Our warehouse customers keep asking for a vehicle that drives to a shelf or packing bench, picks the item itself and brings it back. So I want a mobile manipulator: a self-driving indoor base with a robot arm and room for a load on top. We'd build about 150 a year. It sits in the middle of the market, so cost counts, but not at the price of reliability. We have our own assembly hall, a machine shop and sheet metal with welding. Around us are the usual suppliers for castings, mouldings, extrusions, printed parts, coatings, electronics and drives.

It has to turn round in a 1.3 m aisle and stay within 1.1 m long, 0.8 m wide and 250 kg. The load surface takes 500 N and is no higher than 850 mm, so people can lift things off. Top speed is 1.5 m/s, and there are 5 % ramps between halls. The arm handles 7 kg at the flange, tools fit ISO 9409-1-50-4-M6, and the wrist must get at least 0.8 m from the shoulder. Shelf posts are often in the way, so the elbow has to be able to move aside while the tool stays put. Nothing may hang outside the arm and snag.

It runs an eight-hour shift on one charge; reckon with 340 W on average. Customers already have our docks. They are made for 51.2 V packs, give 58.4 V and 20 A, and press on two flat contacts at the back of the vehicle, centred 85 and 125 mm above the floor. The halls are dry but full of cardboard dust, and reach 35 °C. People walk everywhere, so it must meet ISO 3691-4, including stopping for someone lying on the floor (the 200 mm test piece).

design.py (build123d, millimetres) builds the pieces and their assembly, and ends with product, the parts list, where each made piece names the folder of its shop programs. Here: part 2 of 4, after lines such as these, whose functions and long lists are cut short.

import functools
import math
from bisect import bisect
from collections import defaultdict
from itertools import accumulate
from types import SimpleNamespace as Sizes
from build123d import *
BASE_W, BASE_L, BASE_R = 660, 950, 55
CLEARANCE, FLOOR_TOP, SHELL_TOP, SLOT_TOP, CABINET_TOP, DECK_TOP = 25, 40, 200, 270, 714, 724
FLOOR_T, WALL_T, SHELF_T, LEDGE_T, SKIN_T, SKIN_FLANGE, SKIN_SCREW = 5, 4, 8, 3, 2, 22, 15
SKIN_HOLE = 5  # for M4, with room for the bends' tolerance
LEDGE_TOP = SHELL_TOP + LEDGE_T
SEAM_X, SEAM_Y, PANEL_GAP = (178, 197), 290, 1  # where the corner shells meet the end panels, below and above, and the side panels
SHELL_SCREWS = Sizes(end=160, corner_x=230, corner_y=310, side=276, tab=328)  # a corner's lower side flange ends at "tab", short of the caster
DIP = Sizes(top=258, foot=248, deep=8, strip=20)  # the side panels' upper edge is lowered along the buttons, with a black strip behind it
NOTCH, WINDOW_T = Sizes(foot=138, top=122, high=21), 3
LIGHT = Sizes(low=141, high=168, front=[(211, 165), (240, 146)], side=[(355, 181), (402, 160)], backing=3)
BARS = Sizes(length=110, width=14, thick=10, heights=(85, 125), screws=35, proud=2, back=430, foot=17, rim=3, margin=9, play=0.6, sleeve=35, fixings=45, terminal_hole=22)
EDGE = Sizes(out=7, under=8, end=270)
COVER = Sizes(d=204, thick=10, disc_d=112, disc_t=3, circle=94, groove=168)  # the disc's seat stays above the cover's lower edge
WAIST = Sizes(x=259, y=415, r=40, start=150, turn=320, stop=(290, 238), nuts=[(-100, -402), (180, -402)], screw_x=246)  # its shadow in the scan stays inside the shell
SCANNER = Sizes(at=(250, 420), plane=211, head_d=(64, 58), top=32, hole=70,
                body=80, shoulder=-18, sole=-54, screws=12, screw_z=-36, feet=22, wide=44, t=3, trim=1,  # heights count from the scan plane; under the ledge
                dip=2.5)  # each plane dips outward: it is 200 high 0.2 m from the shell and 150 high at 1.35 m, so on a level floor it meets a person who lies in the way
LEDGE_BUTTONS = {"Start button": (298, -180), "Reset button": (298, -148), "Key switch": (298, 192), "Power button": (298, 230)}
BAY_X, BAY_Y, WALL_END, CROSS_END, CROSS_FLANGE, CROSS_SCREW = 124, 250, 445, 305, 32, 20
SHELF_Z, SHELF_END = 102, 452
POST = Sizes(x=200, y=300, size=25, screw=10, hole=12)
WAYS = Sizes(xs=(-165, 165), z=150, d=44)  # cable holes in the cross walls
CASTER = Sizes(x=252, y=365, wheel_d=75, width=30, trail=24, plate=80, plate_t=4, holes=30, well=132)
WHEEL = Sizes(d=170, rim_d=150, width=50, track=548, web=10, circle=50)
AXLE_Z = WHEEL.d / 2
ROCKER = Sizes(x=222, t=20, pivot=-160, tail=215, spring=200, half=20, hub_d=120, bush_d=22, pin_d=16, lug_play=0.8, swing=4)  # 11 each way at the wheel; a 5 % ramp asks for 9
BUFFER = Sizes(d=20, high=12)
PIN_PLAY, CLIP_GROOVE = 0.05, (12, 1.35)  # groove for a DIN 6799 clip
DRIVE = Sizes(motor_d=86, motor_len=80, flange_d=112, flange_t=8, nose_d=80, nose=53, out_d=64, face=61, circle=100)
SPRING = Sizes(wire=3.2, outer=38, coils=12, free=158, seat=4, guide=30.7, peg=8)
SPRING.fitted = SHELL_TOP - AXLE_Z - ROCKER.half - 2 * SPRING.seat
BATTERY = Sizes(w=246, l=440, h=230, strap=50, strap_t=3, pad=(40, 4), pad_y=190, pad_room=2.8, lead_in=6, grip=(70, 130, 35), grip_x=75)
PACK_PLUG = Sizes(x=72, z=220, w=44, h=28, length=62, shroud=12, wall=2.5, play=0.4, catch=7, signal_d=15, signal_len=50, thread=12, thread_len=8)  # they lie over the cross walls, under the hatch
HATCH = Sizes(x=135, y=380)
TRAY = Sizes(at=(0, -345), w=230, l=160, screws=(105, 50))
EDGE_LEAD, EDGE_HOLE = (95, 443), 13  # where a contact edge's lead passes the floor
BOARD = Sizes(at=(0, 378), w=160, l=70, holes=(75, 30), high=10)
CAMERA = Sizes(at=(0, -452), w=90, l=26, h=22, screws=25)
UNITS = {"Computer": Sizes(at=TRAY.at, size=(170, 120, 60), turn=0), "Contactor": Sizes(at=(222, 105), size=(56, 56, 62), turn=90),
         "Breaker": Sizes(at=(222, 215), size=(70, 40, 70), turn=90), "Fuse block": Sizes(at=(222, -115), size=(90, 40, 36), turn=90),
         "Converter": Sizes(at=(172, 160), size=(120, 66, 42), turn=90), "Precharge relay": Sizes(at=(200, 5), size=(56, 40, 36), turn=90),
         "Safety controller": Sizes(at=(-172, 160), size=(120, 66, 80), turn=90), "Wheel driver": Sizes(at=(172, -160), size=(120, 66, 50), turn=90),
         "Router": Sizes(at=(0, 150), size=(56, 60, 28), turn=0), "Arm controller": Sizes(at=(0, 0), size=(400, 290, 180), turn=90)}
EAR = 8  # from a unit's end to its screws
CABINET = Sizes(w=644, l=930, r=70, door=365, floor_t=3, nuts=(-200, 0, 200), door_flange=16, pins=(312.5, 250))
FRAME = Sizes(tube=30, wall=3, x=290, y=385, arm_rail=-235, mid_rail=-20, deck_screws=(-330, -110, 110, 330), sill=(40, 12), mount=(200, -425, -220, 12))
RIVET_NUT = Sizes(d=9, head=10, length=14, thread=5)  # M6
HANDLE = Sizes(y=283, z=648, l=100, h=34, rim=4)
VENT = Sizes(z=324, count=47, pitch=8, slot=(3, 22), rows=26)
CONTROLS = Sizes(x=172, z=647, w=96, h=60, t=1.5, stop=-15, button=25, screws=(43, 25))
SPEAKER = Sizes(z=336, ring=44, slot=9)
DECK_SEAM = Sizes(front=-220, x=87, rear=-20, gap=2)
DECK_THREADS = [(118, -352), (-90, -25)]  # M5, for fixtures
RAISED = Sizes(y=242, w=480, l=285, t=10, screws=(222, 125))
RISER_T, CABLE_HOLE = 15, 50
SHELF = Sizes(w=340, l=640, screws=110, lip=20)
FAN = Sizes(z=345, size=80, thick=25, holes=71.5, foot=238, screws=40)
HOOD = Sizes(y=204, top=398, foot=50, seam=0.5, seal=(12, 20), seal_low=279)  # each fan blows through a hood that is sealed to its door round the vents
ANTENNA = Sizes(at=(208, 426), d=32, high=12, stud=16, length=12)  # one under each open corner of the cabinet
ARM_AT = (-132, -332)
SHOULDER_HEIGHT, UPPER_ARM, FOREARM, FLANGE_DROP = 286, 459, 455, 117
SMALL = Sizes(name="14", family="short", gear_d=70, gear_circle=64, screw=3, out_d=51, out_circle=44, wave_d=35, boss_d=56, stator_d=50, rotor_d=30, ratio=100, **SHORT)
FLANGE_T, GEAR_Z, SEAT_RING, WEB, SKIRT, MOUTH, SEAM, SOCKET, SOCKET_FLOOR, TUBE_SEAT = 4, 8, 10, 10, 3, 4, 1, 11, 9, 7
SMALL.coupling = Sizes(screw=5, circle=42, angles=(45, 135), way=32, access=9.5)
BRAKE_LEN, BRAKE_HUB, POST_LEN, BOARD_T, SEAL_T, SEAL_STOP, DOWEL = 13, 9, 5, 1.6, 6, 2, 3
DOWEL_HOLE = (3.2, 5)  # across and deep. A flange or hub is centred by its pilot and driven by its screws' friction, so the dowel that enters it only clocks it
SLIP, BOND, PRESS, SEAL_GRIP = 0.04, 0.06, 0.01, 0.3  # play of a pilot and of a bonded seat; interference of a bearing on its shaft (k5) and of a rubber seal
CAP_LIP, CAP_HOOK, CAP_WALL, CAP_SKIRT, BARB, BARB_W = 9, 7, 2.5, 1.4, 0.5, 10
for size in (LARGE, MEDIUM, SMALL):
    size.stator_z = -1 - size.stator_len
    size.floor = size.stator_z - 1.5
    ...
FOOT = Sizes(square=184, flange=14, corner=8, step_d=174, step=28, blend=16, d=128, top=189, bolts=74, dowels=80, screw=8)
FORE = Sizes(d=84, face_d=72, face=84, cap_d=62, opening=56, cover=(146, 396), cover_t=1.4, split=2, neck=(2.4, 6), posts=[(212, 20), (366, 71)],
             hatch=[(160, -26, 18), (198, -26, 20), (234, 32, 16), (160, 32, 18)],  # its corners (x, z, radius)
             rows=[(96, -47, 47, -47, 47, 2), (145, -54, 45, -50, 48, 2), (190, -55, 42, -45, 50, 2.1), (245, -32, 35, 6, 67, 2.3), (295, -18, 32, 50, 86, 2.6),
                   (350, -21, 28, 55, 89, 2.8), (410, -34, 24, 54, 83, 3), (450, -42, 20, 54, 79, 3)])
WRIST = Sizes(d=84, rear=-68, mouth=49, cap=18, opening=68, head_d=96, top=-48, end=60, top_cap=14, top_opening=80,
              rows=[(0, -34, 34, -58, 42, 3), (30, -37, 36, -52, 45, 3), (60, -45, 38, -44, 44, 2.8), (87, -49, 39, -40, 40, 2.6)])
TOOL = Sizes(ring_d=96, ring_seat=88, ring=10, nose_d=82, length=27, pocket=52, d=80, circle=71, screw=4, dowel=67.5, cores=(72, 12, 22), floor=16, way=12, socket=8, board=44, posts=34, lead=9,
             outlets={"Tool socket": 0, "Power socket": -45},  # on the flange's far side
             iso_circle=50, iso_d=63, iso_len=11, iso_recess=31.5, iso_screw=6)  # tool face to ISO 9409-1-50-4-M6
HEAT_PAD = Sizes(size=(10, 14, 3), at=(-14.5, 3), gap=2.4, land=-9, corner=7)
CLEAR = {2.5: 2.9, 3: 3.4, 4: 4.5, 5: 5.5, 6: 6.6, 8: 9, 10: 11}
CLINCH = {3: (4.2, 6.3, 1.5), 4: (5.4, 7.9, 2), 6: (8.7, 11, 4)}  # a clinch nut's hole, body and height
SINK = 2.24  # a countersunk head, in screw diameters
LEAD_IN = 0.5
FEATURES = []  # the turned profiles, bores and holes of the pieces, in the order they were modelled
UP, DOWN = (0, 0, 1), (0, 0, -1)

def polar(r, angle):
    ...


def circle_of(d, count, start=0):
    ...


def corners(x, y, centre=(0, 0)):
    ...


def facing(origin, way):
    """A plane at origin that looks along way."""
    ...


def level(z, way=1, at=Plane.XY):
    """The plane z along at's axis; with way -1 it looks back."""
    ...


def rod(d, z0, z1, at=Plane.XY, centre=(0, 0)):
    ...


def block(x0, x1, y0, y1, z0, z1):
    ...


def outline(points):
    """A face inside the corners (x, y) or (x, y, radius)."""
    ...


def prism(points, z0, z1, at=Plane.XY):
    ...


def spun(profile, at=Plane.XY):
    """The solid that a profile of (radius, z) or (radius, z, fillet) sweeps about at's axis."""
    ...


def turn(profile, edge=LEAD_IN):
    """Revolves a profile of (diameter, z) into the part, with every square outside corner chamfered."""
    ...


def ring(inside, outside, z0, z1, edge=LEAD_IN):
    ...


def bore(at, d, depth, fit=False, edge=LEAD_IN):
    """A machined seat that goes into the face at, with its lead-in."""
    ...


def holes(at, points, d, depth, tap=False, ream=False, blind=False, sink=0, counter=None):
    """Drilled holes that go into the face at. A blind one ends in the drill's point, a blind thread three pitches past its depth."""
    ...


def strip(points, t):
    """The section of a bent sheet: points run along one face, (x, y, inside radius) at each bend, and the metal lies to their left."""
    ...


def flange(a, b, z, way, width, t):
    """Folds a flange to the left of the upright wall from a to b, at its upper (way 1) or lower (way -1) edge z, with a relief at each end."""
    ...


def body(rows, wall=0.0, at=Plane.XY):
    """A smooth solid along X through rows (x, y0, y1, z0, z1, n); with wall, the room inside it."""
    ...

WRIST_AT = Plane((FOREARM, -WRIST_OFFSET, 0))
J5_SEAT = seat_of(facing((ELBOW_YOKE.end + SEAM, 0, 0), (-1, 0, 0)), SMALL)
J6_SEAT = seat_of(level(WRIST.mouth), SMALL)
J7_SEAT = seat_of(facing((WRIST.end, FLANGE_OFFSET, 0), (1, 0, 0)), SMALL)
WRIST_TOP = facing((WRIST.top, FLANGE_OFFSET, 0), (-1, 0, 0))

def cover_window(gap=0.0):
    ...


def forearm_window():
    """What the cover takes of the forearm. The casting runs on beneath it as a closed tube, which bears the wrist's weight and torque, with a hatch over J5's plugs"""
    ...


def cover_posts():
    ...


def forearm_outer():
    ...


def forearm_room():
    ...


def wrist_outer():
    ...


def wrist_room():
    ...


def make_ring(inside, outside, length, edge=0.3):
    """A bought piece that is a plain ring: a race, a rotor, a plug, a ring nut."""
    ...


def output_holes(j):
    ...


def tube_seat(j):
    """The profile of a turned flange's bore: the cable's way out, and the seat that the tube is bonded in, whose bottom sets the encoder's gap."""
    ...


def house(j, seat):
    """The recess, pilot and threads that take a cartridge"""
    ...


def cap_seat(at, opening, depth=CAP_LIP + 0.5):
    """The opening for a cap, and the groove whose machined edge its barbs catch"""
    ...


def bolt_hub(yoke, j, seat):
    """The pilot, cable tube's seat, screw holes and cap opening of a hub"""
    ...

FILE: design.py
def make_forearm():
    with BuildPart() as arm:
        add(forearm_outer())
        add(forearm_window(), mode=Mode.SUBTRACT)
        add(forearm_room(), mode=Mode.SUBTRACT)
        house(SMALL, J5_SEAT)
        bolt_hub(FORE, SMALL, level(J6_SEAT.origin.Z, 1, WRIST_AT))
        holes(level(-FORE.split, 1, Plane.XZ), FORE.posts, 3, 8, tap=True, blind=True)
    return arm.part


def make_forearm_cover():
    with BuildPart() as cover:
        add(body(FORE.rows) & cover_window(1))
        add(body(FORE.rows, FORE.cover_t) - cover_posts(), mode=Mode.SUBTRACT)
        holes(level(70 - FORE.split, 1, Plane.XZ), FORE.posts, CLEAR[3], 71, counter=(6.2, 64))
    return cover.part


def make_wrist():
    with BuildPart() as wrist:
        add(wrist_outer())
        add(wrist_room(), mode=Mode.SUBTRACT)
        house(SMALL, J6_SEAT)
        house(SMALL, J7_SEAT)
        cap_seat(level(WRIST.rear, -1), WRIST.opening)
        cap_seat(WRIST_TOP, WRIST.top_opening)
    return wrist.part


def make_cap(d, opening, dome=0, dish=0):
    """A flat or domed cap with a thin skirt, which gives as its four barbs pass. Their backs slope at 45 degrees, so that it can be prised off."""
    r, outer, crest = d / 2, opening / 2 - 0.3, opening / 2 + BARB
    inner, hook, tip = outer - CAP_SKIRT, -CAP_HOOK - BARB - 0.1, -CAP_HOOK - 3.4
    barbs = spun([(inner, 0.2 - CAP_HOOK), (inner, tip), (outer - 0.4, tip), (crest, hook - 0.4), (crest, hook), (outer, 0.2 - CAP_HOOK)])
    cross = block(-r, r, -BARB_W / 2, BARB_W / 2, tip, 0) + block(-BARB_W / 2, BARB_W / 2, -r, r, tip, 0)
    with BuildPart() as cap:
        if dome:
            add(spun([(0, 0), (r, 0), (r, dome, dome - 1), (0, dome)]))
            add(spun([(0, -1), (inner, -1), (inner, dome - CAP_WALL, dome - CAP_WALL - 1), (0, dome - CAP_WALL)]), mode=Mode.SUBTRACT)
        else:
            add(spun([(0, 0), (r, 0), (r, 1), (r - 2.5, CAP_WALL + 1), (0, CAP_WALL + 1)]))
        if dish:
            add(spun([(0, CAP_WALL), (dish / 2 - 2, CAP_WALL), (dish / 2 + 2, CAP_WALL + 2), (0, CAP_WALL + 2)]), mode=Mode.SUBTRACT)
        add(spun([(inner, 0), (inner, tip), (outer - 0.4, tip), (outer, hook - 1), (outer, 0)]))
        add((barbs & cross).solids())
    return cap.part


TOOL_FACE = FLANGE_DROP - J7_SEAT.origin.X
TOOL_BACK, TOOL_FLOOR = TOOL_FACE - TOOL.length, TOOL_FACE - TOOL.floor
TOOL_SHOULDER = TOOL_FACE - TOOL.iso_len  # the fixing screws' heads stand on it, outside the face
TOOL_LAND = TOOL_FLOOR - BOARD.high + HEAT_PAD.gap
OUTLET_Z = TOOL_FLOOR - TOOL.socket / 2 - 1
TOOL_OUTLETS = {name: facing((*polar(TOOL.d / 2, angle), OUTLET_Z), polar(1, angle)) for name, angle in TOOL.outlets.items()}
TOOL_POSTS = circle_of(TOOL.posts, 2, 90)


def make_flange_hub():
    j, t = SMALL, TOOL
    back = j.face + MOUTH + SEAM
    with BuildPart() as piece:
        turn([(j.out_d + SLIP, j.face - SKIRT), (j.boss_d, j.face - SKIRT), (j.boss_d, back), (t.ring_seat, back), (t.ring_seat, back + t.ring), (t.ring_d, back + t.ring), (t.ring_d, back + t.ring + 4),
              (t.nose_d, TOOL_BACK), (t.pocket, TOOL_BACK), (t.pocket, j.face + WEB), *tube_seat(j), (j.out_d + SLIP, j.face)])
        holes(level(j.face, -1), output_holes(j), CLEAR[j.screw], WEB + 0.5)
        holes(level(j.face, -1), [(j.out_circle / 2, 0)], *DOWEL_HOLE, blind=True)
        holes(level(TOOL_BACK), circle_of(t.circle, 4, 22.5), t.screw, 10, tap=True, blind=True)
        holes(level(TOOL_BACK), [polar(t.circle / 2, t.dowel)], DOWEL, 4, ream=True, blind=True)
        holes(level(back, -1), circle_of(t.cores[0], 8), *t.cores[1:], blind=True)  # lightening holes
    return piece.part


def make_flange_ring():
    return make_ring(TOOL.ring_seat + 0.3, TOOL.ring_d, TOOL.ring, 0.5)


def tool_pocket():
    """The plan of the deep part of the flange's pocket, beside the land"""
    with BuildSketch() as plan:
        Circle((TOOL.pocket - 5) / 2)
        split(bisect_by=Plane.YZ.offset(HEAT_PAD.land))
        fillet(plan.vertices().group_by(Axis.X)[0], HEAT_PAD.corner)
    return plan.face()


def make_tool_flange():
    t = TOOL
    with BuildPart() as piece:
        turn([(t.pocket - 5, TOOL_BACK - SKIRT), (t.pocket - SLIP, TOOL_BACK - SKIRT), (t.pocket - SLIP, TOOL_BACK), (t.d, TOOL_BACK), (t.d, TOOL_SHOULDER), (t.iso_d, TOOL_SHOULDER), (t.iso_d, TOOL_FACE),
              (t.iso_recess, TOOL_FACE), (t.iso_recess, TOOL_FACE - 6), (t.way, TOOL_FACE - 6), (t.way, TOOL_LAND), (t.pocket - 5, TOOL_LAND)])
        extrude(Pos(0, 0, TOOL_LAND) * tool_pocket(), amount=TOOL_FLOOR - TOOL_LAND, dir=UP, mode=Mode.SUBTRACT)
        chamfer(piece.edges().sort_by_distance((0, 0, TOOL_FLOOR))[0], LEAD_IN)
        for outlet in TOOL_OUTLETS.values():
            holes(outlet, [(0, 0)], t.socket, (t.d - t.pocket + 5) / 2 + 1)
        holes(level(TOOL_FLOOR, -1), TOOL_POSTS, 3, 6.5, tap=True, blind=True)
        holes(level(TOOL_FACE), circle_of(t.iso_circle, 4, 45), t.iso_screw, 9, tap=True, blind=True)
        holes(level(TOOL_FACE), [(t.iso_circle / 2, 0)], 6, 6, ream=True, blind=True)
        holes(level(TOOL_SHOULDER), circle_of(t.circle, 4, 22.5), CLEAR[t.screw], t.length - t.iso_len + 0.5)
        holes(level(TOOL_BACK, -1), [polar(t.circle / 2, -t.dowel)], *DOWEL_HOLE, blind=True)
    return piece.part


def make_tool_socket():
    """It goes in from inside with its lead, until its collar meets the pocket's wall"""
    t = TOOL
    collar = t.socket + 1.4
    seat = math.sqrt((t.pocket - 5) ** 2 - collar ** 2) / 2 - t.d / 2
    with BuildPart() as piece:
        turn([(0, seat - 2), (collar, seat - 2), (collar, seat), (t.socket - BOND, seat), (t.socket - BOND, 7), (6, 7), (6, 1), (0, 1)], 0)
    return piece.part


def make_tool_board():
    with BuildPart() as board:
        with BuildSketch():
            Circle(TOOL.board / 2)
            with Locations(*TOOL_POSTS):
                Circle(1.6, mode=Mode.SUBTRACT)
        extrude(amount=BOARD_T)
    return board.part


# ---------------------------------------------------------------- chassis
def shell_screws():
    s, x, y = SHELL_SCREWS, BASE_W / 2 - SKIN_SCREW, BASE_L / 2 - SKIN_SCREW
    return corners(s.end, y) + corners(s.corner_x, y) + corners(x, s.corner_y) + corners(x, s.side)


def unit_screws(name, side=1):
    unit = UNITS[name]
    return [(side * unit.at[0] + dx, unit.at[1] + dy) for dx, dy in circle_of(unit.size[0] + 2 * EAR, 2, unit.turn)]


CABINET_UNITS = ("Breaker", "Contactor", "Precharge relay", "Fuse block")  # behind the right door
FLOOR_UNITS = [("Converter", 1), ("Safety controller", 1), ("Wheel driver", 1), ("Wheel driver", -1)]
CROSS_SCREWS, STRAP_SCREWS = (-225, -150, 150, 225), (-12, 12)
CROSS_NUTS = [(x, CROSS_SCREW) for x in CROSS_SCREWS + STRAP_SCREWS]
WAIST_NUTS = [(side * x, side * y) for x, y in WAIST.nuts for side in (1, -1)]
WAIST_SCREWS = corners(WAIST.screw_x, BAY_Y + CROSS_SCREW)
BAR_BACK = BASE_L / 2 + BARS.proud - BARS.thick
BAR_SCREWS = [(side * BARS.screws, z) for side in (1, -1) for z in BARS.heights]
BLOCK_SCREWS = [(side * BARS.fixings, sum(BARS.heights) / 2) for side in (1, -1)]
CAMERA_SCREWS = [(x, CAMERA.at[1]) for x in (-CAMERA.screws, CAMERA.screws)]
SPRINGS_AT = [(side * (ROCKER.x + ROCKER.t / 2), ROCKER.spring) for side in (1, -1)]
LUG_X = (ROCKER.x - ROCKER.lug_play - SHELF_T, ROCKER.x + ROCKER.t + ROCKER.lug_play)


def make_floor_plate():
    """Its wheel wells are open to the sides, so that a wheel comes off behind the side panel."""
    inner, mid, outer = BAY_X + WALL_T + 4, (WHEEL.track - WHEEL.width) / 2 - 4, BASE_W / 2 + 10
    well = [(inner, -62, 8), (mid, -62, 4), (mid, -82, 8), (outer, -82, 0), (outer, 82, 0), (mid, 82, 8), (mid, 62, 4), (inner, 62, 8)]
    with BuildPart() as plate:
        with BuildSketch():
            RectangleRounded(BASE_W, BASE_L, BASE_R)
            add([outline([(side * x, y, r) for x, y, r in well]) for side in (1, -1)], mode=Mode.SUBTRACT)
            with Locations(*corners(CASTER.x, CASTER.y)):
                Circle(CASTER.well / 2, mode=Mode.SUBTRACT)
            with Locations(*[(side * EDGE_LEAD[0], -side * EDGE_LEAD[1]) for side in (1, -1)]):
                Circle(EDGE_HOLE / 2, mode=Mode.SUBTRACT)
        extrude(amount=FLOOR_T)
        top = level(FLOOR_T)
        holes(top, shell_screws(), SKIN_HOLE, FLOOR_T + 1)
        holes(top, CAMERA_SCREWS, CLEAR[4], FLOOR_T + 1)
        holes(top, [p for unit in FLOOR_UNITS for p in unit_screws(*unit)] + unit_screws("Computer") + corners(*TRAY.screws, TRAY.at), 4, FLOOR_T + 1, tap=True)
        holes(top, corners(*BOARD.holes, BOARD.at), 3, FLOOR_T + 1, tap=True)
        holes(top, SPRINGS_AT, 6, FLOOR_T + 1, tap=True)
    return plate.part


def make_long_wall():
    low, high = SHELF_Z - FLOOR_TOP, SHELL_TOP - FLOOR_TOP - 4
    with BuildPart() as wall:
        with BuildSketch():
            add(outline([(-WALL_END, 0), (WALL_END, 0), (WALL_END, low), (BAY_Y, low), (BAY_Y, high), (-BAY_Y, high), (-BAY_Y, low), (-WALL_END, low)]))
            with Locations((-150, high / 2), (0, high / 2), (150, high / 2)):
                RectangleRounded(100, 80, 20, mode=Mode.SUBTRACT)
        extrude(amount=WALL_T)
    return wall.part


def make_cross_wall():
    high = SHELL_TOP - FLOOR_TOP
    with BuildPart() as wall:
        extrude(Plane.YZ.location * strip([(CROSS_FLANGE, high), (0, high, WALL_T), (0, 0)], WALL_T), amount=CROSS_END, both=True)
        with BuildSketch(Plane.XZ):
            with Locations(*[(side * (BAY_X + WALL_T / 2), 0) for side in (1, -1)]):
                Rectangle(WALL_T + 0.2, 2 * (SHELF_Z - FLOOR_TOP) + 0.4)
            with Locations(*[(x, WAYS.z - FLOOR_TOP) for x in WAYS.xs]):
                Circle(WAYS.d / 2)
        extrude(amount=-WALL_T, mode=Mode.SUBTRACT)
        holes(level(high), CROSS_NUTS, CLINCH[6][0], WALL_T + 1)
        holes(level(high), [(side * WAIST.screw_x, CROSS_SCREW) for side in (1, -1)], 4, WALL_T + 1, tap=True)
        holes(Plane.XZ, [(x, z - FLOOR_TOP) for x, z in unit_screws("Router")], 4, WALL_T + 1, tap=True)
    return wall.part


def make_caster_shelf():
    x0, x1, y0, y1 = BAY_X - CASTER.x, CROSS_END - CASTER.x, BAY_Y + WALL_T - CASTER.y, SHELF_END - CASTER.y
    with BuildPart() as shelf:
        with BuildSketch():
            add(outline([(x0, y0), (x1, y0), (x1, y1, 6), (x0, y1, 6)]))
        extrude(amount=SHELF_T)
        holes(level(SHELF_T), corners(CASTER.holes, CASTER.holes), 8, SHELF_T + 1, tap=True)
        holes(level(SHELF_T), [(SCANNER.at[0] - CASTER.x + side * SCANNER.feet, SCANNER.at[1] - CASTER.y) for side in (1, -1)], 5, SHELF_T + 1, tap=True)
    return shelf.part


def make_contact_plate():
    """It stands between the long walls, and backs the whole of the contact block."""
    b, face = BARS, Plane.XZ.offset(SHELF_T - BARS.back)
    x, top = b.length / 2 + b.margin + 6, b.heights[1] + b.terminal_hole / 2 + SHELF_T
    with BuildPart() as plate:
        with BuildSketch(face):
            add(outline([(-BAY_X, FLOOR_TOP), (BAY_X, FLOOR_TOP), (BAY_X, SHELF_Z), (x, top, 10), (-x, top, 10), (-BAY_X, SHELF_Z)]))
            with Locations(*BAR_SCREWS):
                Circle(b.terminal_hole / 2, mode=Mode.SUBTRACT)
        extrude(amount=-SHELF_T)
        holes(face, BLOCK_SCREWS, 5, SHELF_T + 1, tap=True)
    return plate.part


def make_post():
    high = SLOT_TOP - CABINET.floor_t - SHELF_Z - SHELF_T
    with BuildPart() as post:
        with BuildSketch():
            Rectangle(POST.size, POST.size)
        extrude(amount=high)
        holes(level(high), [(0, 0)], POST.screw, 20, tap=True, blind=True)
    return post.part


def make_pivot_lug():
    wall, floor = -BAY_Y - ROCKER.pivot, FLOOR_TOP - AXLE_Z
    with BuildPart() as lug:
        with BuildSketch():
            add(outline([(wall, floor), (26, floor), (19, 20, 14), (wall, 20)]))
        extrude(amount=SHELF_T)
        holes(level(SHELF_T), [(0, 0)], ROCKER.pin_d, SHELF_T + 1, ream=True)
    return lug.part


# ---------------------------------------------------------------- running gear
def make_rocker():
    """Its tail is cut away beneath, so that it lies flat on the buffer at full droop."""
    r, tilt = ROCKER, math.radians(ROCKER.swing)
    rest = FLOOR_TOP + BUFFER.high - AXLE_Z
    knee, tip = r.pivot - (rest + r.half * math.cos(tilt)) / math.sin(tilt), (rest + (r.tail - r.pivot) * math.sin(tilt)) / math.cos(tilt)
    with BuildPart() as rocker:
        with BuildSketch() as plan:
            add(outline([(r.pivot - r.half, -r.half, r.half - 1), (knee, -r.half), (r.tail, tip, 3), (r.tail, r.half, 3), (r.pivot - r.half, r.half, r.half - 1)]))
            Circle(r.hub_d / 2)
            fillet([v for v in plan.vertices() if abs(v.X) < r.hub_d / 2 and abs(v.Y) < r.half + 0.01], 30)
        extrude(amount=r.t)
        bore(level(r.t), DRIVE.nose_d + SLIP, r.t + 1, fit=True)
        bore(facing((r.pivot, 0, r.t), UP), r.bush_d, r.t + 1, fit=True)
        holes(level(r.t), circle_of(DRIVE.circle, 6), 6, r.t + 1, tap=True)
        holes(facing((r.spring, r.half, r.t / 2), (0, 1, 0)), [(0, 0)], SPRING.peg, 5, ream=True, blind=True)
    return rocker.part


def make_pivot_bush():
    """Pressing closes its bore to the pin's nominal size."""
    return make_ring(ROCKER.pin_d + PIN_PLAY, ROCKER.bush_d + 0.06, ROCKER.t + ROCKER.lug_play, 0.4)


PIN_GRIP = LUG_X[1] + SHELF_T - LUG_X[0] + ROCKER.lug_play


def make_pivot_pin():
    d, z = ROCKER.pin_d - PIN_PLAY, -PIN_GRIP
    with BuildPart() as pin:
        turn([(0, 4), (d + 4, 4), (d + 4, 0), (d, 0), (d, z - 4), (0, z - 4)])
        add(rod(d + 2, z - CLIP_GROOVE[1], z) - rod(CLIP_GROOVE[0], z - 2, z + 1), mode=Mode.SUBTRACT)
    return pin.part


def make_spring_seat():
    s = SPRING
    centre = s.outer - 2 * s.wire - 1.5
    with BuildPart() as seat:
        turn([(0, -LEDGE_T), (s.peg + 0.05, -LEDGE_T), (s.peg + 0.05, 0), (s.outer + 2, 0), (s.outer + 2, s.seat), (centre, s.seat), (centre, s.seat + 8), (16, s.seat + 24), (16, s.seat + s.guide), (0, s.seat + s.guide)])
    return seat.part


def make_wheel_spring():
    return make_ring(SPRING.outer - 2 * SPRING.wire, SPRING.outer, SPRING.fitted, 0)


def make_buffer():
    with BuildPart() as buffer:
        turn([(0, -FLOOR_T), (6, -FLOOR_T), (6, 0), (BUFFER.d, 0), (BUFFER.d, BUFFER.high), (0, BUFFER.high)])
    return buffer.part


def make_drive_case():
    d = DRIVE
    with BuildPart() as case:
        turn([(0, -d.flange_t - d.motor_len), (d.motor_d, -d.flange_t - d.motor_len), (d.motor_d, -d.flange_t), (d.flange_d, -d.flange_t), (d.flange_d, 0), (d.nose_d, 0), (d.nose_d, d.nose),
              (d.out_d + 0.1, d.nose), (d.out_d + 0.1, d.nose - 25), (0, d.nose - 25)])
        holes(level(0), circle_of(d.circle, 6), CLEAR[6], d.flange_t + 1)
    return case.part


def make_drive_output():
    with BuildPart() as output:
        ring(0, DRIVE.out_d, DRIVE.nose - 24.9, DRIVE.face)
        holes(level(DRIVE.face), circle_of(WHEEL.circle, 6), 6, 12, tap=True, blind=True)
    return output.part


WHEEL_IN = (WHEEL.track - WHEEL.width) / 2 - ROCKER.x

def make_wheel_hub():
    z0, z1, rim, face = WHEEL_IN, WHEEL_IN + WHEEL.width, WHEEL.rim_d - 2 * BOND, DRIVE.face
    with BuildPart() as wheel:
        turn([(rim - 16, z0), (rim, z0), (rim, z1), (rim - 16, z1), (rim - 16, face + WHEEL.web), (30, face + WHEEL.web), (30, face), (DRIVE.out_d + SLIP, face), (DRIVE.out_d + SLIP, face - 3), (rim - 16, face - 3)], 0.8)
        holes(level(face + WHEEL.web), circle_of(WHEEL.circle, 6), CLEAR[6], WHEEL.web + 0.5)
    return wheel.part


def make_tyre():
    with BuildPart() as tyre:
        add(spun([(WHEEL.rim_d / 2, 0), (WHEEL.d / 2, 0, 4), (WHEEL.d / 2, WHEEL.width, 4), (WHEEL.rim_d / 2, WHEEL.width)]))
    return tyre.part


def make_caster_plate():
    c = CASTER
    with BuildPart() as plate:
        with BuildSketch(level(SHELF_Z)):
            RectangleRounded(c.plate, c.plate, 10)
        extrude(amount=-c.plate_t)
        add(rod(30, SHELF_Z - 16, SHELF_Z - 1))
        holes(level(SHELF_Z), corners(c.holes, c.holes), CLEAR[8], c.plate_t + 1)
    return plate.part


def make_caster_fork():
    c = CASTER
    top, axle, inner = SHELF_Z - c.plate_t - 0.1, c.wheel_d / 2, c.width / 2 + 0.5
    leg = [(-22, top - 15), (c.trail - 8, axle - 11, 8), (c.trail + 13, axle - 11, 8), (22, top - 15)]
    with BuildPart() as fork:
        add(rod(60, top - 17, top) - rod(30.1, top - 12, top + 1))
        add([prism(leg, x, x + 4, Plane.YZ) for x in (inner, -inner - 4)])
        add(rod(10, -inner - 5, inner + 5, Plane.YZ, (c.trail, axle)))
    return fork.part


def make_caster_wheel():
    r, half = CASTER.wheel_d / 2, CASTER.width / 2
    with BuildPart() as wheel:
        add(spun([(5.05, -half), (r, -half, 5), (r, half, 5), (5.05, half)]))
    return wheel.part


# ---------------------------------------------------------------- shells of the base
def both_flanges(a, b, z0=FLOOR_TOP, z1=SHELL_TOP, width=SKIN_FLANGE):
    flange(a, b, z0, -1, width, SKIN_T)
    flange(a, b, z1, 1, width, SKIN_T)


CORNER_NUTS = [(SHELL_SCREWS.corner_x, SKIN_SCREW - BASE_L / 2), (BASE_W / 2 - SKIN_SCREW, -SHELL_SCREWS.corner_y)]
FRONT_NUTS, REAR_NUTS = ([(side * SHELL_SCREWS.end, way * (BASE_L / 2 - SKIN_SCREW)) for side in (1, -1)] for way in (-1, 1))
SIDE_NUTS = [(BASE_W / 2 - SKIN_SCREW, side * SHELL_SCREWS.side) for side in (1, -1)]


def flange_holes(points, z0=FLOOR_TOP, z1=SHELL_TOP):
    """Holes for clinch nuts in both flanges of a panel."""
    holes(level(z1), points, CLINCH[4][0], SKIN_T + 1)
    holes(level(z0, -1), [(x, -y) for x, y in points], CLINCH[4][0], SKIN_T + 1)


def round_corner(a, b, inset, t):
    """The section that runs round the front right corner from x = a to y = -b, inset from the shell's face."""
    x, y = BASE_W / 2 - inset, inset - BASE_L / 2
    return strip([(a, y), (x, y, BASE_R - inset - t), (x, -b)], t)


def light_window(gap=0.0):
    """The opening of a corner light; with gap, less high by that at each edge."""
    x, y, low, high = BASE_W / 2 - BASE_R, BASE_L / 2 - BASE_R, LIGHT.low + gap, LIGHT.high - gap
    front = prism([(x, low), (x, high), *[(u, z - gap * way) for (u, z), way in zip(LIGHT.front, (1, -1))]], y, y + BASE_R + 1, Plane.XZ)
    side = prism([(-y, low), (-y, high), *[(-u, z - gap * way) for (u, z), way in zip(LIGHT.side, (1, -1))]], x, x + BASE_R + 1, Plane.YZ)
    return front + side + block(x, x + BASE_R + 1, -y - BASE_R - 1, -y, low, high)


def end_panel(way, gap):
    """The flat of the front (way -1) or rear (way 1) panel, to gap beyond its slanted seams. These run upright through the flanges' bends"""
    low, high, bend = SEAM_X[0] + gap, SEAM_X[1] + gap, 3 * SKIN_T
    seam = [(low, FLOOR_TOP), (low, FLOOR_TOP + bend), (high, SHELL_TOP - bend), (high, SHELL_TOP)]
    return prism(seam + [(-x, z) for x, z in seam[::-1]], *sorted((-way * BASE_L / 2, way * (SKIN_T - BASE_L / 2))), Plane.XZ)


def make_right_corner():
    x, y, b = BASE_W / 2, -BASE_L / 2, SEAM_Y + PANEL_GAP / 2
    low, high = (a + PANEL_GAP / 2 for a in SEAM_X)
    with BuildPart() as shell:
        extrude(Pos(0, 0, FLOOR_TOP) * round_corner(low, b, 0, SKIN_T), amount=SHELL_TOP - FLOOR_TOP)
        add(end_panel(-1, PANEL_GAP / 2), mode=Mode.SUBTRACT)
        for a, start, z, way in ((low, -SHELL_SCREWS.tab, FLOOR_TOP, -1), (high, y + BASE_R + 6, SHELL_TOP, 1)):
            flange((a, y), (x - BASE_R - 6, y), z, way, SKIN_FLANGE, SKIN_T)
            flange((x, start), (x, -b), z, way, SKIN_FLANGE, SKIN_T)
        add(light_window(), mode=Mode.SUBTRACT)
        flange_holes(CORNER_NUTS)
    return shell.part


def mirrored(make):
    """The left-hand piece of a right-hand one, with its holes."""
    first, flip = len(FEATURES), lambda v: (-v.X, v.Y, v.Z)
    right = make()
    for feature in FEATURES[first:]:
        feature.at = facing(flip(feature.at.origin), flip(feature.at.z_dir))
    with BuildPart() as left:
        add(right)
        mirror(about=Plane.YZ, mode=Mode.REPLACE)
    return left.part


def make_left_corner():
    return mirrored(make_right_corner)


def make_right_lens():
    a, b = LIGHT.front[0][0] - 8, LIGHT.side[0][0] - 8
    with BuildPart() as lens:
        extrude(Pos(0, 0, LIGHT.low - 7) * round_corner(a, b, 0, SKIN_T + 1), amount=54)
        for shift in (0, SKIN_T + 0.5):  # the lens passes into its opening on the diagonal
            add(Pos(shift, -shift) * light_window(0.5), mode=Mode.INTERSECT)
        extrude(Pos(0, 0, LIGHT.low - 7) * round_corner(a, b, SKIN_T, LIGHT.backing), amount=54)
    return lens.part


def make_left_lens():
    return mirrored(make_right_lens)


def make_light_strip():
    with BuildPart() as leds:
        extrude(Pos(0, 0, LIGHT.low + 10) * round_corner(BASE_W / 2 - BASE_R - 50, BASE_L / 2 - BASE_R - 50, SKIN_T + LIGHT.backing, 2), amount=12)
    return leds.part


def make_front_panel():
    (low, high), y, n = (x - PANEL_GAP / 2 for x in SEAM_X), -BASE_L / 2, NOTCH
    with BuildPart() as panel:
        add(end_panel(-1, -PANEL_GAP / 2))
        flange((-high, y), (high, y), SHELL_TOP, 1, SKIN_FLANGE, SKIN_T)
        flange((-low, y), (-n.foot - 8, y), FLOOR_TOP, -1, SKIN_FLANGE, SKIN_T)
        flange((n.foot + 8, y), (low, y), FLOOR_TOP, -1, SKIN_FLANGE, SKIN_T)
        add(prism([(-n.foot, FLOOR_TOP), (n.foot, FLOOR_TOP), (n.top, FLOOR_TOP + n.high, 6), (-n.top, FLOOR_TOP + n.high, 6)], -y - SKIN_T, -y, Plane.XZ), mode=Mode.SUBTRACT)
        flange_holes(FRONT_NUTS)
    return panel.part


def make_rear_panel():
    (low, high), y = (x - PANEL_GAP / 2 for x in SEAM_X), BASE_L / 2
    with BuildPart() as panel:
        add(end_panel(1, -PANEL_GAP / 2))
        flange((low, y), (-low, y), FLOOR_TOP, -1, SKIN_FLANGE, SKIN_T)
        flange((high, y), (-high, y), SHELL_TOP, 1, SKIN_FLANGE, SKIN_T)
        with BuildSketch(Plane.XZ.offset(-y)):
            with Locations(*[(0, z) for z in BARS.heights]):
                SlotOverall(BARS.length + 8, BARS.width + 8)
        extrude(amount=SKIN_T, mode=Mode.SUBTRACT)
        flange_holes(REAR_NUTS)
    return panel.part


COVER_FIXINGS = circle_of(COVER.circle, 6)[:4]


def make_side_panel():
    x, y = BASE_W / 2, SEAM_Y - PANEL_GAP / 2
    with BuildPart() as panel:
        add(block(x - SKIN_T, x, -y, y, FLOOR_TOP, SHELL_TOP))
        flange((x, -y), (x, y), FLOOR_TOP, -1, SKIN_FLANGE, SKIN_T)
        flange((x, -y), (x, -DIP.top - SKIN_T), SHELL_TOP, 1, SKIN_FLANGE, SKIN_T)
        flange((x, DIP.top + SKIN_T), (x, y), SHELL_TOP, 1, SKIN_FLANGE, SKIN_T)
        shoulder, low = SHELL_TOP - 3 * SKIN_T, SHELL_TOP - DIP.deep
        add(prism([(-DIP.top, SHELL_TOP), (-DIP.top, shoulder), (-DIP.foot, low), (DIP.foot, low), (DIP.top, shoulder), (DIP.top, SHELL_TOP)], x - SKIN_T, x, Plane.YZ), mode=Mode.SUBTRACT)
        flange_holes(SIDE_NUTS)
        holes(facing((x, 0, AXLE_Z), (1, 0, 0)), COVER_FIXINGS, CLEAR[3], SKIN_T + 1)
    return panel.part


def make_side_strip():
    with BuildPart() as piece:
        with BuildSketch():
            RectangleRounded(2 * DIP.top + SKIN_T, DIP.strip, 2)
        extrude(amount=WINDOW_T)
    return piece.part


def make_wheel_cover():
    c = COVER
    r, seat = c.d / 2, c.thick - 2
    with BuildPart() as cover:
        add(spun([(c.disc_d / 2 - 5, 0), (r, 0), (r, c.thick - 3, 4), (r - 18, c.thick, 10), (c.disc_d / 2 + 2, c.thick), (c.disc_d / 2 + 2, seat), (c.disc_d / 2 - 5, seat)]))
        add(rod(c.d - 10, 0, c.thick - 5.5) - rod(c.disc_d + 10, 0, c.thick), mode=Mode.SUBTRACT)
        add(rod(c.groove + 2, c.thick - 1.5, c.thick) - rod(c.groove - 2, 0, c.thick), mode=Mode.SUBTRACT)
        add(block(-r, r, -r, CLEARANCE - AXLE_Z, 0, c.thick), mode=Mode.SUBTRACT)
        add(rod(c.disc_d + 2, 0, seat) - rod(c.circle - 14, 0, seat))
        holes(level(seat), circle_of(c.circle, 6, 30) + COVER_FIXINGS, 2.2, seat + 1)
    return cover.part


def make_cover_disc():
    with BuildPart() as disc:
        with BuildSketch():
            Circle(COVER.disc_d / 2)
            with Locations(*circle_of(COVER.circle, 6, 30)):
                Circle(CLEAR[3] / 2, mode=Mode.SUBTRACT)
        extrude(amount=COVER.disc_t)
    return disc.part


def make_camera_window():
    with BuildPart() as window:
        with BuildSketch():
            RectangleRounded(2 * NOTCH.foot + 8, NOTCH.high + 12, 2)
        extrude(amount=WINDOW_T)
    return window.part


def make_safety_edge():
    def band(out, t):
        x, y = BASE_W / 2 + out, -BASE_L / 2 - out
        return strip([(-x, -EDGE.end), (-x, y, BASE_R + out - t), (x, y, BASE_R + out - t), (x, -EDGE.end)], t)
    with BuildPart() as edge:
        extrude(Pos(0, 0, CLEARANCE) * band(EDGE.out, EDGE.out + EDGE.under), amount=FLOOR_TOP - CLEARANCE)
        fillet([e for e in edge.edges() if abs(e.tangent_at(0.5).Z) < 0.1 and e.length > 2 * (EDGE.out + EDGE.under)], 3)
        extrude(Pos(0, 0, FLOOR_TOP - FLOOR_T) * band(0, EDGE.under + 1), amount=FLOOR_T, mode=Mode.SUBTRACT)
    return edge.part


def make_ledge_plate():
    inset = 3
    with BuildPart() as plate:
        with BuildSketch():
            RectangleRounded(BASE_W - 2 * inset, BASE_L - 2 * inset, BASE_R - inset)
            RectangleRounded(2 * HATCH.x, 2 * HATCH.y, 15, mode=Mode.SUBTRACT)
            with Locations(*corners(POST.x, POST.y)):
                Rectangle(POST.size + 3, POST.size + 3, mode=Mode.SUBTRACT)
            with Locations(SCANNER.at, (-SCANNER.at[0], -SCANNER.at[1])):
                Circle(SCANNER.hole / 2, mode=Mode.SUBTRACT)
            with Locations(*LEDGE_BUTTONS.values()):
                Circle(8.1, mode=Mode.SUBTRACT)
            with Locations(*shell_screws(), *WAIST_SCREWS):
                Circle(SKIN_HOLE / 2, mode=Mode.SUBTRACT)
            with Locations(*[(x, side * (BAY_Y + CROSS_SCREW)) for x in CROSS_SCREWS for side in (1, -1)]):
                Circle(CLEAR[6] / 2, mode=Mode.SUBTRACT)
        extrude(amount=LEDGE_T)
        holes(level(LEDGE_T), WAIST_NUTS, CLINCH[4][0], LEDGE_T + 1)
        holes(level(LEDGE_T), SPRINGS_AT, SPRING.peg, LEDGE_T + 1, ream=True)
    return plate.part


def make_slot_cover():
    w = WAIST
    with BuildPart() as cover:
        extrude(Pos(0, 0, LEDGE_TOP) * strip([(-w.start, -w.y), (w.x, -w.y, w.r - SKIN_T), (w.x, w.turn, SKIN_T), (w.start + 5, w.y - 4)], SKIN_T), amount=SLOT_TOP - CABINET.floor_t - 1 - LEDGE_TOP)
        flange((-w.start, -w.y), (w.x - w.r - 8, -w.y), LEDGE_TOP, -1, SKIN_FLANGE, SKIN_T)
        flange((w.x, w.r + 8 - w.y), (w.x, w.turn - 7), LEDGE_TOP, -1, SKIN_FLANGE, SKIN_T)
        add(rod(22.4, w.x - 5, w.x + 1, Plane.YZ, w.stop), mode=Mode.SUBTRACT)
        holes(level(LEDGE_TOP + SKIN_T), w.nuts + WAIST_SCREWS[:2], SKIN_HOLE, SKIN_T + 1)
    return cover.part


def make_stop_plate():
    with BuildPart() as plate:
        with BuildSketch():
            with Locations((-16, 0)):
                RectangleRounded(84, 46, 4)
            Circle(11.2, mode=Mode.SUBTRACT)
        extrude(amount=CONTROLS.t)
    return plate.part


# ---------------------------------------------------------------- electrics of the base
def make_battery():
    b, p = BATTERY, PACK_PLUG
    rear, sockets = Plane.XZ.offset(-b.l / 2), [(side * p.x, p.z - FLOOR_TOP) for side in (1, -1)]
    with BuildPart() as pack:
        Box(b.w, b.l, b.h, align=(Align.CENTER, Align.CENTER, Align.MIN))
        fillet(pack.edges().filter_by(Axis.Z), 8)
        chamfer(pack.edges().group_by(Axis.Z)[0], b.lead_in)
        with BuildSketch(rear), Locations(*sockets):  # sockets for load and charge, each with a window for its plug's latch
            RectangleRounded(p.w + 2 * p.wall, p.h + 2 * p.wall, 4)
            RectangleRounded(p.w + p.play, p.h + p.play, 2, mode=Mode.SUBTRACT)
        extrude(amount=-p.shroud)
        add([block(x - BARB_W / 2 - 1, x + BARB_W / 2 + 1, b.l / 2 + 1, b.l / 2 + p.catch + 0.1, z, b.h) for x, z in sockets], mode=Mode.SUBTRACT)
        add(rod(p.thread, b.l / 2 - 1, b.l / 2 + p.shroud, Plane.XZ, sockets[0]))  # M12 socket for CAN and the power button
        with BuildSketch(level(b.h)):
            with Locations((b.grip_x, 0), (-b.grip_x, 0)):
                RectangleRounded(*b.grip[:2], 10)
        extrude(amount=-b.grip[2], mode=Mode.SUBTRACT)
        add([rod(12, -b.grip[1] / 2 - 1, b.grip[1] / 2 + 1, Plane.XZ, (x, b.h - 7)) for x in (b.grip_x, -b.grip_x)])  # sunk handles
    return pack.part


def make_battery_plug():
    """Its latch's lever is left out"""
    p = PACK_PLUG
    with BuildPart() as piece:
        with BuildSketch(Plane.XZ):
            RectangleRounded(p.w, p.h, 2)
        extrude(amount=-p.length)
        chamfer(piece.edges().group_by(Axis.Y)[0], 1)
        add(prism([(2, p.h / 2), (p.catch, p.h / 2), (p.catch, (p.h + p.play) / 2 + BARB)], -BARB_W / 2, BARB_W / 2, Plane.YZ))
    return piece.part


def make_signal_plug():
    p = PACK_PLUG
    with BuildPart() as piece:
        turn([(p.thread, 0), (p.signal_d, 0), (p.signal_d, p.signal_len - 12), (9, p.signal_len), (0, p.signal_len), (0, p.thread_len), (p.thread, p.thread_len)])
    return piece.part


def make_battery_strap():
    b = BATTERY
    y, end, top = b.l / 2 + 1, BAY_Y + CROSS_FLANGE, FLOOR_TOP + b.h + b.pad_room - SHELL_TOP
    with BuildPart() as strap:
        extrude(Plane.YZ.location * strip([(-end, 0), (-y, 0, b.strap_t), (-y, top, b.strap_t), (y, top, b.strap_t), (y, 0, b.strap_t), (end, 0)], b.strap_t), amount=b.strap / 2, both=True)
        holes(level(b.strap_t), corners(STRAP_SCREWS[1], BAY_Y + CROSS_SCREW), CLEAR[6], b.strap_t + 1)
    return strap.part


def make_pad(length, width, thick):
    """A self-adhesive piece: a foam pad, a filter mat, a rating plate."""
    with BuildPart() as pad:
        with BuildSketch():
            Rectangle(length, width)
        extrude(amount=thick)
    return pad.part


def make_unit(name):
    """A bought electrical unit: its case on a base with two ears."""
    length, width, high = UNITS[name].size
    with BuildPart() as unit:
        with BuildSketch():
            RectangleRounded(length + 4 * EAR, min(width, 40), 4)
        extrude(amount=3)
        with BuildSketch():
            RectangleRounded(length, width, 27 if name == "Contactor" else 4)
        extrude(amount=high)
        if name in ("Computer", "Converter", "Wheel driver"):
            with BuildSketch(level(high)):
                with GridLocations(10, 1, int(length / 10) - 5, 1):
                    Rectangle(5, width)
            extrude(amount=-8, mode=Mode.SUBTRACT)
        holes(level(3), circle_of(length + 2 * EAR, 2), CLEAR[4], 4)
    return unit.part


def make_electrical_tray():
    w, y = TRAY.w / 2, TRAY.l / 2
    with BuildPart() as tray:
        extrude(Plane.YZ.location * strip([(-y, 16), (-y, 0, SKIN_T), (y, 0, SKIN_T), (y, 16)], SKIN_T), amount=w, both=True)
        holes(level(SKIN_T), corners(*TRAY.screws) + circle_of(UNITS["Computer"].size[0] + 2 * EAR, 2), CLEAR[4], SKIN_T + 1)
    return tray.part


def make_distribution_board():
    with BuildPart() as board:
        with BuildSketch():
            Rectangle(BOARD.w, BOARD.l)
            with Locations(*corners(*BOARD.holes)):
                Circle(1.6, mode=Mode.SUBTRACT)
        extrude(amount=BOARD_T)
    return board.part


def make_camera():
    with BuildPart() as camera:
        with BuildSketch():
            RectangleRounded(CAMERA.w, CAMERA.l, 4)
        extrude(amount=CAMERA.h)
        add([rod(12, CAMERA.l / 2 - 1, CAMERA.l / 2 + 3, Plane.XZ, (x, CAMERA.h / 2)) for x in (-28, 0, 28)])
        holes(level(0, -1), circle_of(2 * CAMERA.screws, 2), 4, 7, tap=True, blind=True)
    return camera.part


def make_contact_block():
    b = BARS
    x, z = b.length / 2 + b.margin, b.width / 2 + b.margin
    with BuildPart() as piece:
        add(block(-x, x, b.back, b.back + b.foot, b.heights[0] - z, b.heights[1] + z))
        with BuildSketch(Plane.XZ.offset(-b.back)):
            with Locations(*[(0, z) for z in b.heights]):
                SlotOverall(b.length + 2 * b.rim, b.width + 2 * b.rim)
        extrude(amount=b.back - BASE_L / 2)
        with BuildSketch(Plane.XZ.offset(-BAR_BACK)):
            with Locations(*[(0, z) for z in b.heights]):
                SlotOverall(b.length + b.play, b.width + b.play)
        extrude(amount=-b.thick, mode=Mode.SUBTRACT)
        holes(Plane.XZ.offset(-b.back), BAR_SCREWS, 7.2, BAR_BACK - b.back + 1, counter=(12, BAR_BACK - b.sleeve - b.back))
        holes(Plane.XZ.offset(-b.back), BLOCK_SCREWS, CLEAR[5], b.foot + 0.5)
    return piece.part


def make_charging_bar():
    with BuildPart() as bar:
        with BuildSketch():
            SlotOverall(BARS.length, BARS.width)
        extrude(amount=BARS.thick)
        holes(level(0, -1), circle_of(2 * BARS.screws, 2), 4, 5.5, tap=True, blind=True)
    return bar.part


SCANNER_AT = Pos(*SCANNER.at, SCANNER.plane) * Rot(-SCANNER.dip, 0, 0)
BRACKET_AT = Pos(*SCANNER.at, SHELF_Z + SHELF_T)
SCANNER_SCREWS = circle_of(2 * SCANNER.screws, 2)
SCANNER_SIDES = [facing((side * SCANNER.body / 2, 0, SCANNER.screw_z), (side, 0, 0)) for side in (1, -1)]


def make_scanner():
    """About the middle of its scan. With its bracket out it drops under the ledge, and leaves through the corner shell's place."""
    s = SCANNER
    with BuildPart() as scanner:
        with BuildSketch(level(s.sole)):
            RectangleRounded(s.body, s.body, 8)
        extrude(amount=s.shoulder - s.sole)
        add(spun([(0, s.shoulder), (s.head_d[0] / 2, s.shoulder), (s.head_d[1] / 2, s.top, 4), (0, s.top)]))
        for side in SCANNER_SIDES:
            holes(side, SCANNER_SCREWS, 4, 8, tap=True, blind=True)
    return scanner.part


def make_scanner_bracket():
    """The scanner pivots on its inner screws while its dip is set, and the outer ones stand in slots."""
    s = SCANNER
    x, top = s.body / 2 + s.t, s.plane + s.screw_z + 10 - SHELF_Z - SHELF_T
    outer, pivot = (p - BRACKET_AT.position for p in on(SCANNER_AT, *[(0, y, s.screw_z) for y, _ in SCANNER_SCREWS]))
    with BuildPart() as bracket:
        extrude(Plane.XZ.location * strip([(-x, top), (-x, 0, s.t), (x, 0, s.t), (x, top)], s.t), amount=s.wide / 2, both=True)
        with BuildSketch(Plane.YZ):
            with Locations((pivot.Y, pivot.Z)):
                Circle(CLEAR[4] / 2)
            with Locations((outer.Y, outer.Z)):
                SlotCenterToCenter(s.trim, CLEAR[4], rotation=90)
        extrude(amount=x, both=True, mode=Mode.SUBTRACT)
        holes(level(s.t), circle_of(2 * s.feet, 2), CLEAR[5], s.t + 1)
    return bracket.part


def make_grommet(d, wall):
    with BuildPart() as grommet:
        turn([(d - 6, -wall - 2), (d - 1, -wall - 2), (d + 1, -wall), (d, -wall), (d, 0), (d + 5, 0), (d + 5, 2), (d - 6, 2)], 0)
    return grommet.part


def make_stop_button():
    with BuildPart() as button:
        add(spun([(0, -36), (11, -36), (11, 0), (14.5, 0), (14.5, 8), (10, 8), (10, 14), (16.5, 16), (16.5, 27, 5), (0, 28)]))
    return button.part


def make_button():
    with BuildPart() as button:
        add(spun([(0, -26), (8, -26), (8, 0), (10, 0), (10, 4, 1), (7.5, 4), (7.5, 7, 1.5), (0, 7)]))
    return button.part


# ---------------------------------------------------------------- cabinet
RAIL_X, RAIL_Y = FRAME.x - FRAME.tube / 2, FRAME.y - FRAME.tube / 2
PANEL_NUTS = [(x, SKIN_SCREW - CABINET.l / 2) for x in CABINET.nuts]
ARM_BOLTS = corners(FOOT.bolts, FOOT.bolts, ARM_AT)
FAN_SCREWS = [(FAN.foot, y) for y in (-FAN.screws, FAN.screws)]
FLOOR_NUTS = corners(FAN.foot, FAN.screws) + [p for name in CABINET_UNITS for p in unit_screws(name)]


def make_cabinet_floor():
    c, inset = CABINET, 3
    with BuildPart() as plate:
        with BuildSketch():
            RectangleRounded(c.w - 2 * inset, c.l - 2 * inset, c.r - inset)
            RectangleRounded(2 * HATCH.x, 2 * HATCH.y, 15, mode=Mode.SUBTRACT)
            with Locations(*corners(POST.x, POST.y)):
                Circle(POST.hole / 2, mode=Mode.SUBTRACT)
            with Locations(*WAIST_NUTS, *WAIST_SCREWS):
                Circle(5, mode=Mode.SUBTRACT)  # for the driver, to the slot covers' screws
            with Locations(*[(x, side * y) for x, y in PANEL_NUTS for side in (1, -1)]):
                Circle(SKIN_HOLE / 2, mode=Mode.SUBTRACT)
            with Locations(ANTENNA.at, (-ANTENNA.at[0], -ANTENNA.at[1])):
                Circle((ANTENNA.stud + 0.5) / 2, mode=Mode.SUBTRACT)
        extrude(amount=c.floor_t)
        holes(level(c.floor_t), corners(*c.pins), 4, c.floor_t + 1, ream=True)
        holes(level(c.floor_t), FLOOR_NUTS, CLINCH[4][0], c.floor_t + 1)
    return plate.part


def make_antenna():
    """It hangs in the open slot, over the scan plane, with the cabinet's floor as its ground plane"""
    a = ANTENNA
    with BuildPart() as antenna:
        add(spun([(0, -a.length), (a.stud / 2, -a.length), (a.stud / 2, 0), (a.d / 2, 0), (a.d / 2, a.high, 5), (0, a.high)]))
    return antenna.part


def make_tube(length, nuts=(), vent=True):
    """A frame tube along z, about its middle, vented for welding"""
    size, wall = FRAME.tube, FRAME.wall
    with BuildPart() as tube:
        with BuildSketch():
            RectangleRounded(size, size, wall + 1)
            RectangleRounded(size - 2 * wall, size - 2 * wall, 1, mode=Mode.SUBTRACT)
        extrude(amount=length / 2, both=True)
        for z in nuts:
            holes(facing((0, size / 2, z), (0, 1, 0)), [(0, 0)], RIVET_NUT.d, wall + 1, sink=RIVET_NUT.head)
        if vent:
            holes(facing((0, -size / 2, 0), (0, -1, 0)), [(0, 0)], 4.5, wall + 1)
    return tube.part


def make_upright():
    return make_tube(CABINET_TOP - SLOT_TOP, vent=False)


def make_top_rail():
    return make_tube(2 * RAIL_Y, FRAME.deck_screws, vent=False)


def make_bottom_rail():
    return make_tube(2 * RAIL_Y)


def make_cross_rail():
    return make_tube(2 * RAIL_X)


def make_sill():
    width, t = FRAME.sill
    with BuildPart() as sill:
        Box(2 * RAIL_X, width, t)
        holes(level(t / 2), circle_of(2 * POST.x, 2), POST.hole, t + 1)
        holes(level(t / 2), circle_of(2 * SHELF.screws, 2), 5, t + 1, tap=True)
    return sill.part


def make_arm_mount():
    width, y0, y1, t = FRAME.mount
    with BuildPart() as plate:
        with BuildSketch():
            with Locations((0, (y0 + y1) / 2 - ARM_AT[1])):
                RectangleRounded(width, y1 - y0, 8)
            Circle(CABLE_HOLE / 2, mode=Mode.SUBTRACT)
        extrude(amount=t)
        holes(level(t), corners(FOOT.bolts, FOOT.bolts), FOOT.screw, t + 1, tap=True)
    return plate.part


def make_latch_tab():
    top = CABINET_TOP - FRAME.tube - HANDLE.z
    with BuildPart() as tab:
        with BuildSketch():
            add(outline([(-20, top), (-20, -14, 6), (20, -14, 6), (20, top)]))
        extrude(amount=WALL_T)
        holes(level(WALL_T), [(0, 0)], 4, WALL_T + 1, tap=True)
    return tab.part


def cabinet_end():
    c = CABINET
    x, y, door = c.w / 2, -c.l / 2, -c.door - 2 * PANEL_GAP
    extrude(Pos(0, 0, SLOT_TOP) * strip([(-x, door), (-x, y, c.r - SKIN_T), (x, y, c.r - SKIN_T), (x, door)], SKIN_T), amount=CABINET_TOP - SLOT_TOP)
    both_flanges((c.r + 8 - x, y), (x - c.r - 8, y), SLOT_TOP, CABINET_TOP, SKIN_FLANGE + 2)
    flange_holes(PANEL_NUTS, SLOT_TOP, CABINET_TOP)


CABINET_FRONT = Plane.XZ.offset(CABINET.l / 2)
CONTROL_SCREWS = corners(*CONTROLS.screws)


def make_cabinet_front():
    c = CONTROLS
    with BuildPart() as panel:
        cabinet_end()
        with BuildSketch(CABINET_FRONT):
            with Locations((c.x, c.z)):
                RectangleRounded(c.w - 20, c.h - 20, 4)
            with Locations((0, SPEAKER.z)):
                with PolarLocations(SPEAKER.ring / 2, 6, 30):
                    SlotOverall(2 * SPEAKER.slot, SPEAKER.slot, rotation=90)
        extrude(amount=-SKIN_T, mode=Mode.SUBTRACT)
        holes(CABINET_FRONT, [(c.x + x, c.z + z) for x, z in CONTROL_SCREWS], CLINCH[3][0], SKIN_T + 1)
    return panel.part


def make_cabinet_rear():
    with BuildPart() as panel:
        cabinet_end()
    return panel.part


def make_door():
    c, h = CABINET, HANDLE
    x, top = c.w / 2, CABINET_TOP - PANEL_GAP
    with BuildPart() as door:
        extrude(Plane.XZ.location * strip([(x - c.door_flange, SLOT_TOP), (x, SLOT_TOP, SKIN_T), (x, top, SKIN_T), (x - c.door_flange, top)], SKIN_T), amount=c.door, both=True)
        with BuildSketch(Plane.YZ.offset(x)):
            with Locations((h.y, h.z), (-h.y, h.z)):
                RectangleRounded(h.l - 2 * h.rim + 0.4, h.h - 2 * h.rim + 0.4, 3)
            with Locations((0, VENT.z)):
                with GridLocations(VENT.pitch, VENT.rows, VENT.count, 2):
                    SlotOverall(VENT.slot[1], VENT.slot[0], rotation=90)
        extrude(amount=-SKIN_T, mode=Mode.SUBTRACT)
        holes(level(SLOT_TOP, -1), [(c.pins[0], side * c.pins[1]) for side in (1, -1)], 5, SKIN_T + 1)
    return door.part


def make_filter_mat():
    return make_pad(VENT.count * VENT.pitch + 16, VENT.rows + VENT.slot[1] + 16, 5)


HANDLE_DEPTH = CABINET.w / 2 - FRAME.x - FRAME.tube / 2 + FRAME.wall + 1


def make_door_handle():
    """A flush pull that snaps into the door; the screw in its floor locks the door to the frame."""
    h = HANDLE
    length, high = h.l - 2 * h.rim, h.h - 2 * h.rim
    with BuildPart() as handle:
        with BuildSketch():
            RectangleRounded(h.l, h.h, 5)
        extrude(amount=1.5)
        with BuildSketch():
            RectangleRounded(length, high, 3)
        extrude(amount=-HANDLE_DEPTH)
        with BuildSketch(level(1.5)):
            RectangleRounded(length - 3, high - 3, 1.5)
        extrude(amount=0.5 - HANDLE_DEPTH, mode=Mode.SUBTRACT)
        add([prism([(side * (high / 2 - 0.5), -SKIN_T - 0.1), (side * (high / 2 + 0.6), -SKIN_T - 0.1), (side * (high / 2 - 0.5), -SKIN_T - 6)], -10, 10, Plane.YZ) for side in (1, -1)])
        holes(level(2 - HANDLE_DEPTH), [(0, 0)], CLEAR[4], 3)
    return handle.part


def make_control_plate():
    c = CONTROLS
    with BuildPart() as plate:
        with BuildSketch():
            RectangleRounded(c.w, c.h, 2)
            with Locations((c.stop, 0)):
                Circle(11.2, mode=Mode.SUBTRACT)
            with Locations((c.button, 0)):
                Circle(8.1, mode=Mode.SUBTRACT)
            with Locations(*CONTROL_SCREWS):
                Circle(CLEAR[3] / 2, mode=Mode.SUBTRACT)
        extrude(amount=c.t)
    return plate.part


def make_speaker():
    with BuildPart() as speaker:
        turn([(58, 0), (68, 0), (68, 4), (40, 16), (40, 26), (0, 26), (0, 10), (20, 10)], 0)
    return speaker.part


def deck_screws():
    return [(side * FRAME.x, y) for side in (1, -1) for y in FRAME.deck_screws]


def before_seam(x, y):
    return y < (DECK_SEAM.rear if x > DECK_SEAM.x else DECK_SEAM.front)


def deck(way):
    """The front (way -1) or the rear (way 1) plate of the deck, with the holes that they share."""
    c, s, t = CABINET, DECK_SEAM, DECK_TOP - CABINET_TOP
    x, y, gap = c.w / 2, way * c.l / 2, way * s.gap / 2
    extrude(outline([(-x, s.front + gap), (s.x - gap, s.front + gap, 5 + gap), (s.x - gap, s.rear + gap, 5 - gap), (x, s.rear + gap), (x, y, c.r), (-x, y, c.r)]), amount=t)
    holes(level(t), [p for p in deck_screws() if before_seam(*p) == (way < 0)], CLEAR[6], t + 1, sink=SINK * 6)
    holes(level(t), [(x, -way * y) for x, y in PANEL_NUTS], CLEAR[4], t + 1, sink=SINK * 4)
    holes(level(t), [p for p in DECK_THREADS if before_seam(*p) == (way < 0)], 5, t + 1, tap=True)
    return t


def make_front_deck():
    with BuildPart() as plate:
        t = deck(-1)
        add(rod(CABLE_HOLE, 0, t, centre=ARM_AT), mode=Mode.SUBTRACT)
        holes(level(t), ARM_BOLTS, CLEAR[FOOT.screw], t + 1)
    return plate.part


def make_rear_deck():
    r = RAISED
    with BuildPart() as plate:
        t = deck(1)
        with BuildSketch():
            with Locations((0, r.y)):
                RectangleRounded(r.w - 70, r.l - 70, 15)  # service opening
        extrude(amount=t, mode=Mode.SUBTRACT)
        holes(level(t), corners(*r.screws, (0, r.y)), 5, t + 1, tap=True)
    return plate.part


def make_raised_plate():
    r = RAISED
    with BuildPart() as plate:
        with BuildSketch():
            RectangleRounded(r.w, r.l, 8)
        extrude(amount=r.t)
        holes(level(r.t), corners(*r.screws), CLEAR[5], r.t + 1, sink=SINK * 5)
    return plate.part


def make_riser():
    with BuildPart() as riser:
        with BuildSketch():
            RectangleRounded(FOOT.square + 4, FOOT.square + 4, FOOT.corner)
            Circle(CABLE_HOLE / 2, mode=Mode.SUBTRACT)
        extrude(amount=RISER_T)
        holes(level(RISER_T), corners(FOOT.bolts, FOOT.bolts), CLEAR[FOOT.screw], RISER_T + 1)
        holes(level(RISER_T), circle_of(2 * FOOT.dowels, 2), 6, 6, ream=True, blind=True)
    return riser.part


def make_controller_shelf():
    s, x = SHELF, SHELF.w / 2
    with BuildPart() as shelf:
        extrude(Plane.XZ.location * strip([(-x, s.lip), (-x, 0, SKIN_T), (x, 0, SKIN_T), (x, s.lip)], SKIN_T), amount=s.l / 2, both=True)
        holes(level(SKIN_T), corners(s.screws, POST.y), CLEAR[5], SKIN_T + 1)
        holes(level(SKIN_T), unit_screws("Arm controller"), CLINCH[4][0], SKIN_T + 1)
    return shelf.part


FAN_HOLES = corners(FAN.holes / 2, FAN.holes / 2)
HOOD_BACK, HOOD_MOUTH = RAIL_X - SKIN_T, RAIL_X + FRAME.tube


def make_fan_bracket():
    """A hood whose floor is the frame's bottom rail"""
    h, t, x = HOOD, SKIN_T, HOOD_BACK
    rail, fold = SLOT_TOP + FRAME.tube + h.seam, h.y - 3 * t
    with BuildPart() as bracket:
        extrude(Pos(0, 0, rail) * strip([(HOOD_MOUTH, h.y), (x, h.y, t), (x, -h.y, t), (HOOD_MOUTH, -h.y)], t), amount=h.top - t - h.seam - rail)
        add(block(x, x + t, -fold, fold, SLOT_TOP + 3 * t, h.top))
        add(block(x, x + t, -h.foot, h.foot, SLOT_TOP, rail))
        flange((x, fold), (x, -fold), h.top, 1, HOOD_MOUTH - x, t)
        add(block(x + 3 * t, HOOD_MOUTH, -h.y, h.y, h.top - t, h.top))
        flange((x + t, -h.foot), (x + t, h.foot), SLOT_TOP, -1, x + t - FAN.foot + 8, t)
        add(rod(FAN.size - 3, x, x + t, Plane.YZ, (0, FAN.z)), mode=Mode.SUBTRACT)
        holes(facing((x, 0, FAN.z), (-1, 0, 0)), FAN_HOLES[::3], CLINCH[4][0], t + 1)
        holes(level(SLOT_TOP + t), FAN_SCREWS, CLEAR[4], t + 1)
    return bracket.part


def make_vent_seal():
    """A foam frame on the door; hood and rail squeeze it by a quarter"""
    width, thick = HOOD.seal
    y, top = HOOD.y + (width - SKIN_T) / 2, HOOD.top + (width - SKIN_T) / 2
    with BuildPart() as seal:
        with BuildSketch(Plane.YZ.offset(CABINET.w / 2 - SKIN_T)), Locations((0, (top + HOOD.seal_low) / 2)):
            Rectangle(2 * y, top - HOOD.seal_low)
            Rectangle(2 * (y - width), top - HOOD.seal_low - 2 * width, mode=Mode.SUBTRACT)
        extrude(amount=-thick)
    return seal.part


def make_fan():
    f = FAN
    with BuildPart() as fan:
        with BuildSketch():
            RectangleRounded(f.size, f.size, 4)
            Circle(f.size / 2 - 1.5, mode=Mode.SUBTRACT)
            Circle(17)
            with PolarLocations(27, 7):
                Rectangle(24, 2, rotation=15)
            with Locations(*FAN_HOLES):
                Circle(CLEAR[4] / 2, mode=Mode.SUBTRACT)
        extrude(amount=f.thick)
    return fan.part
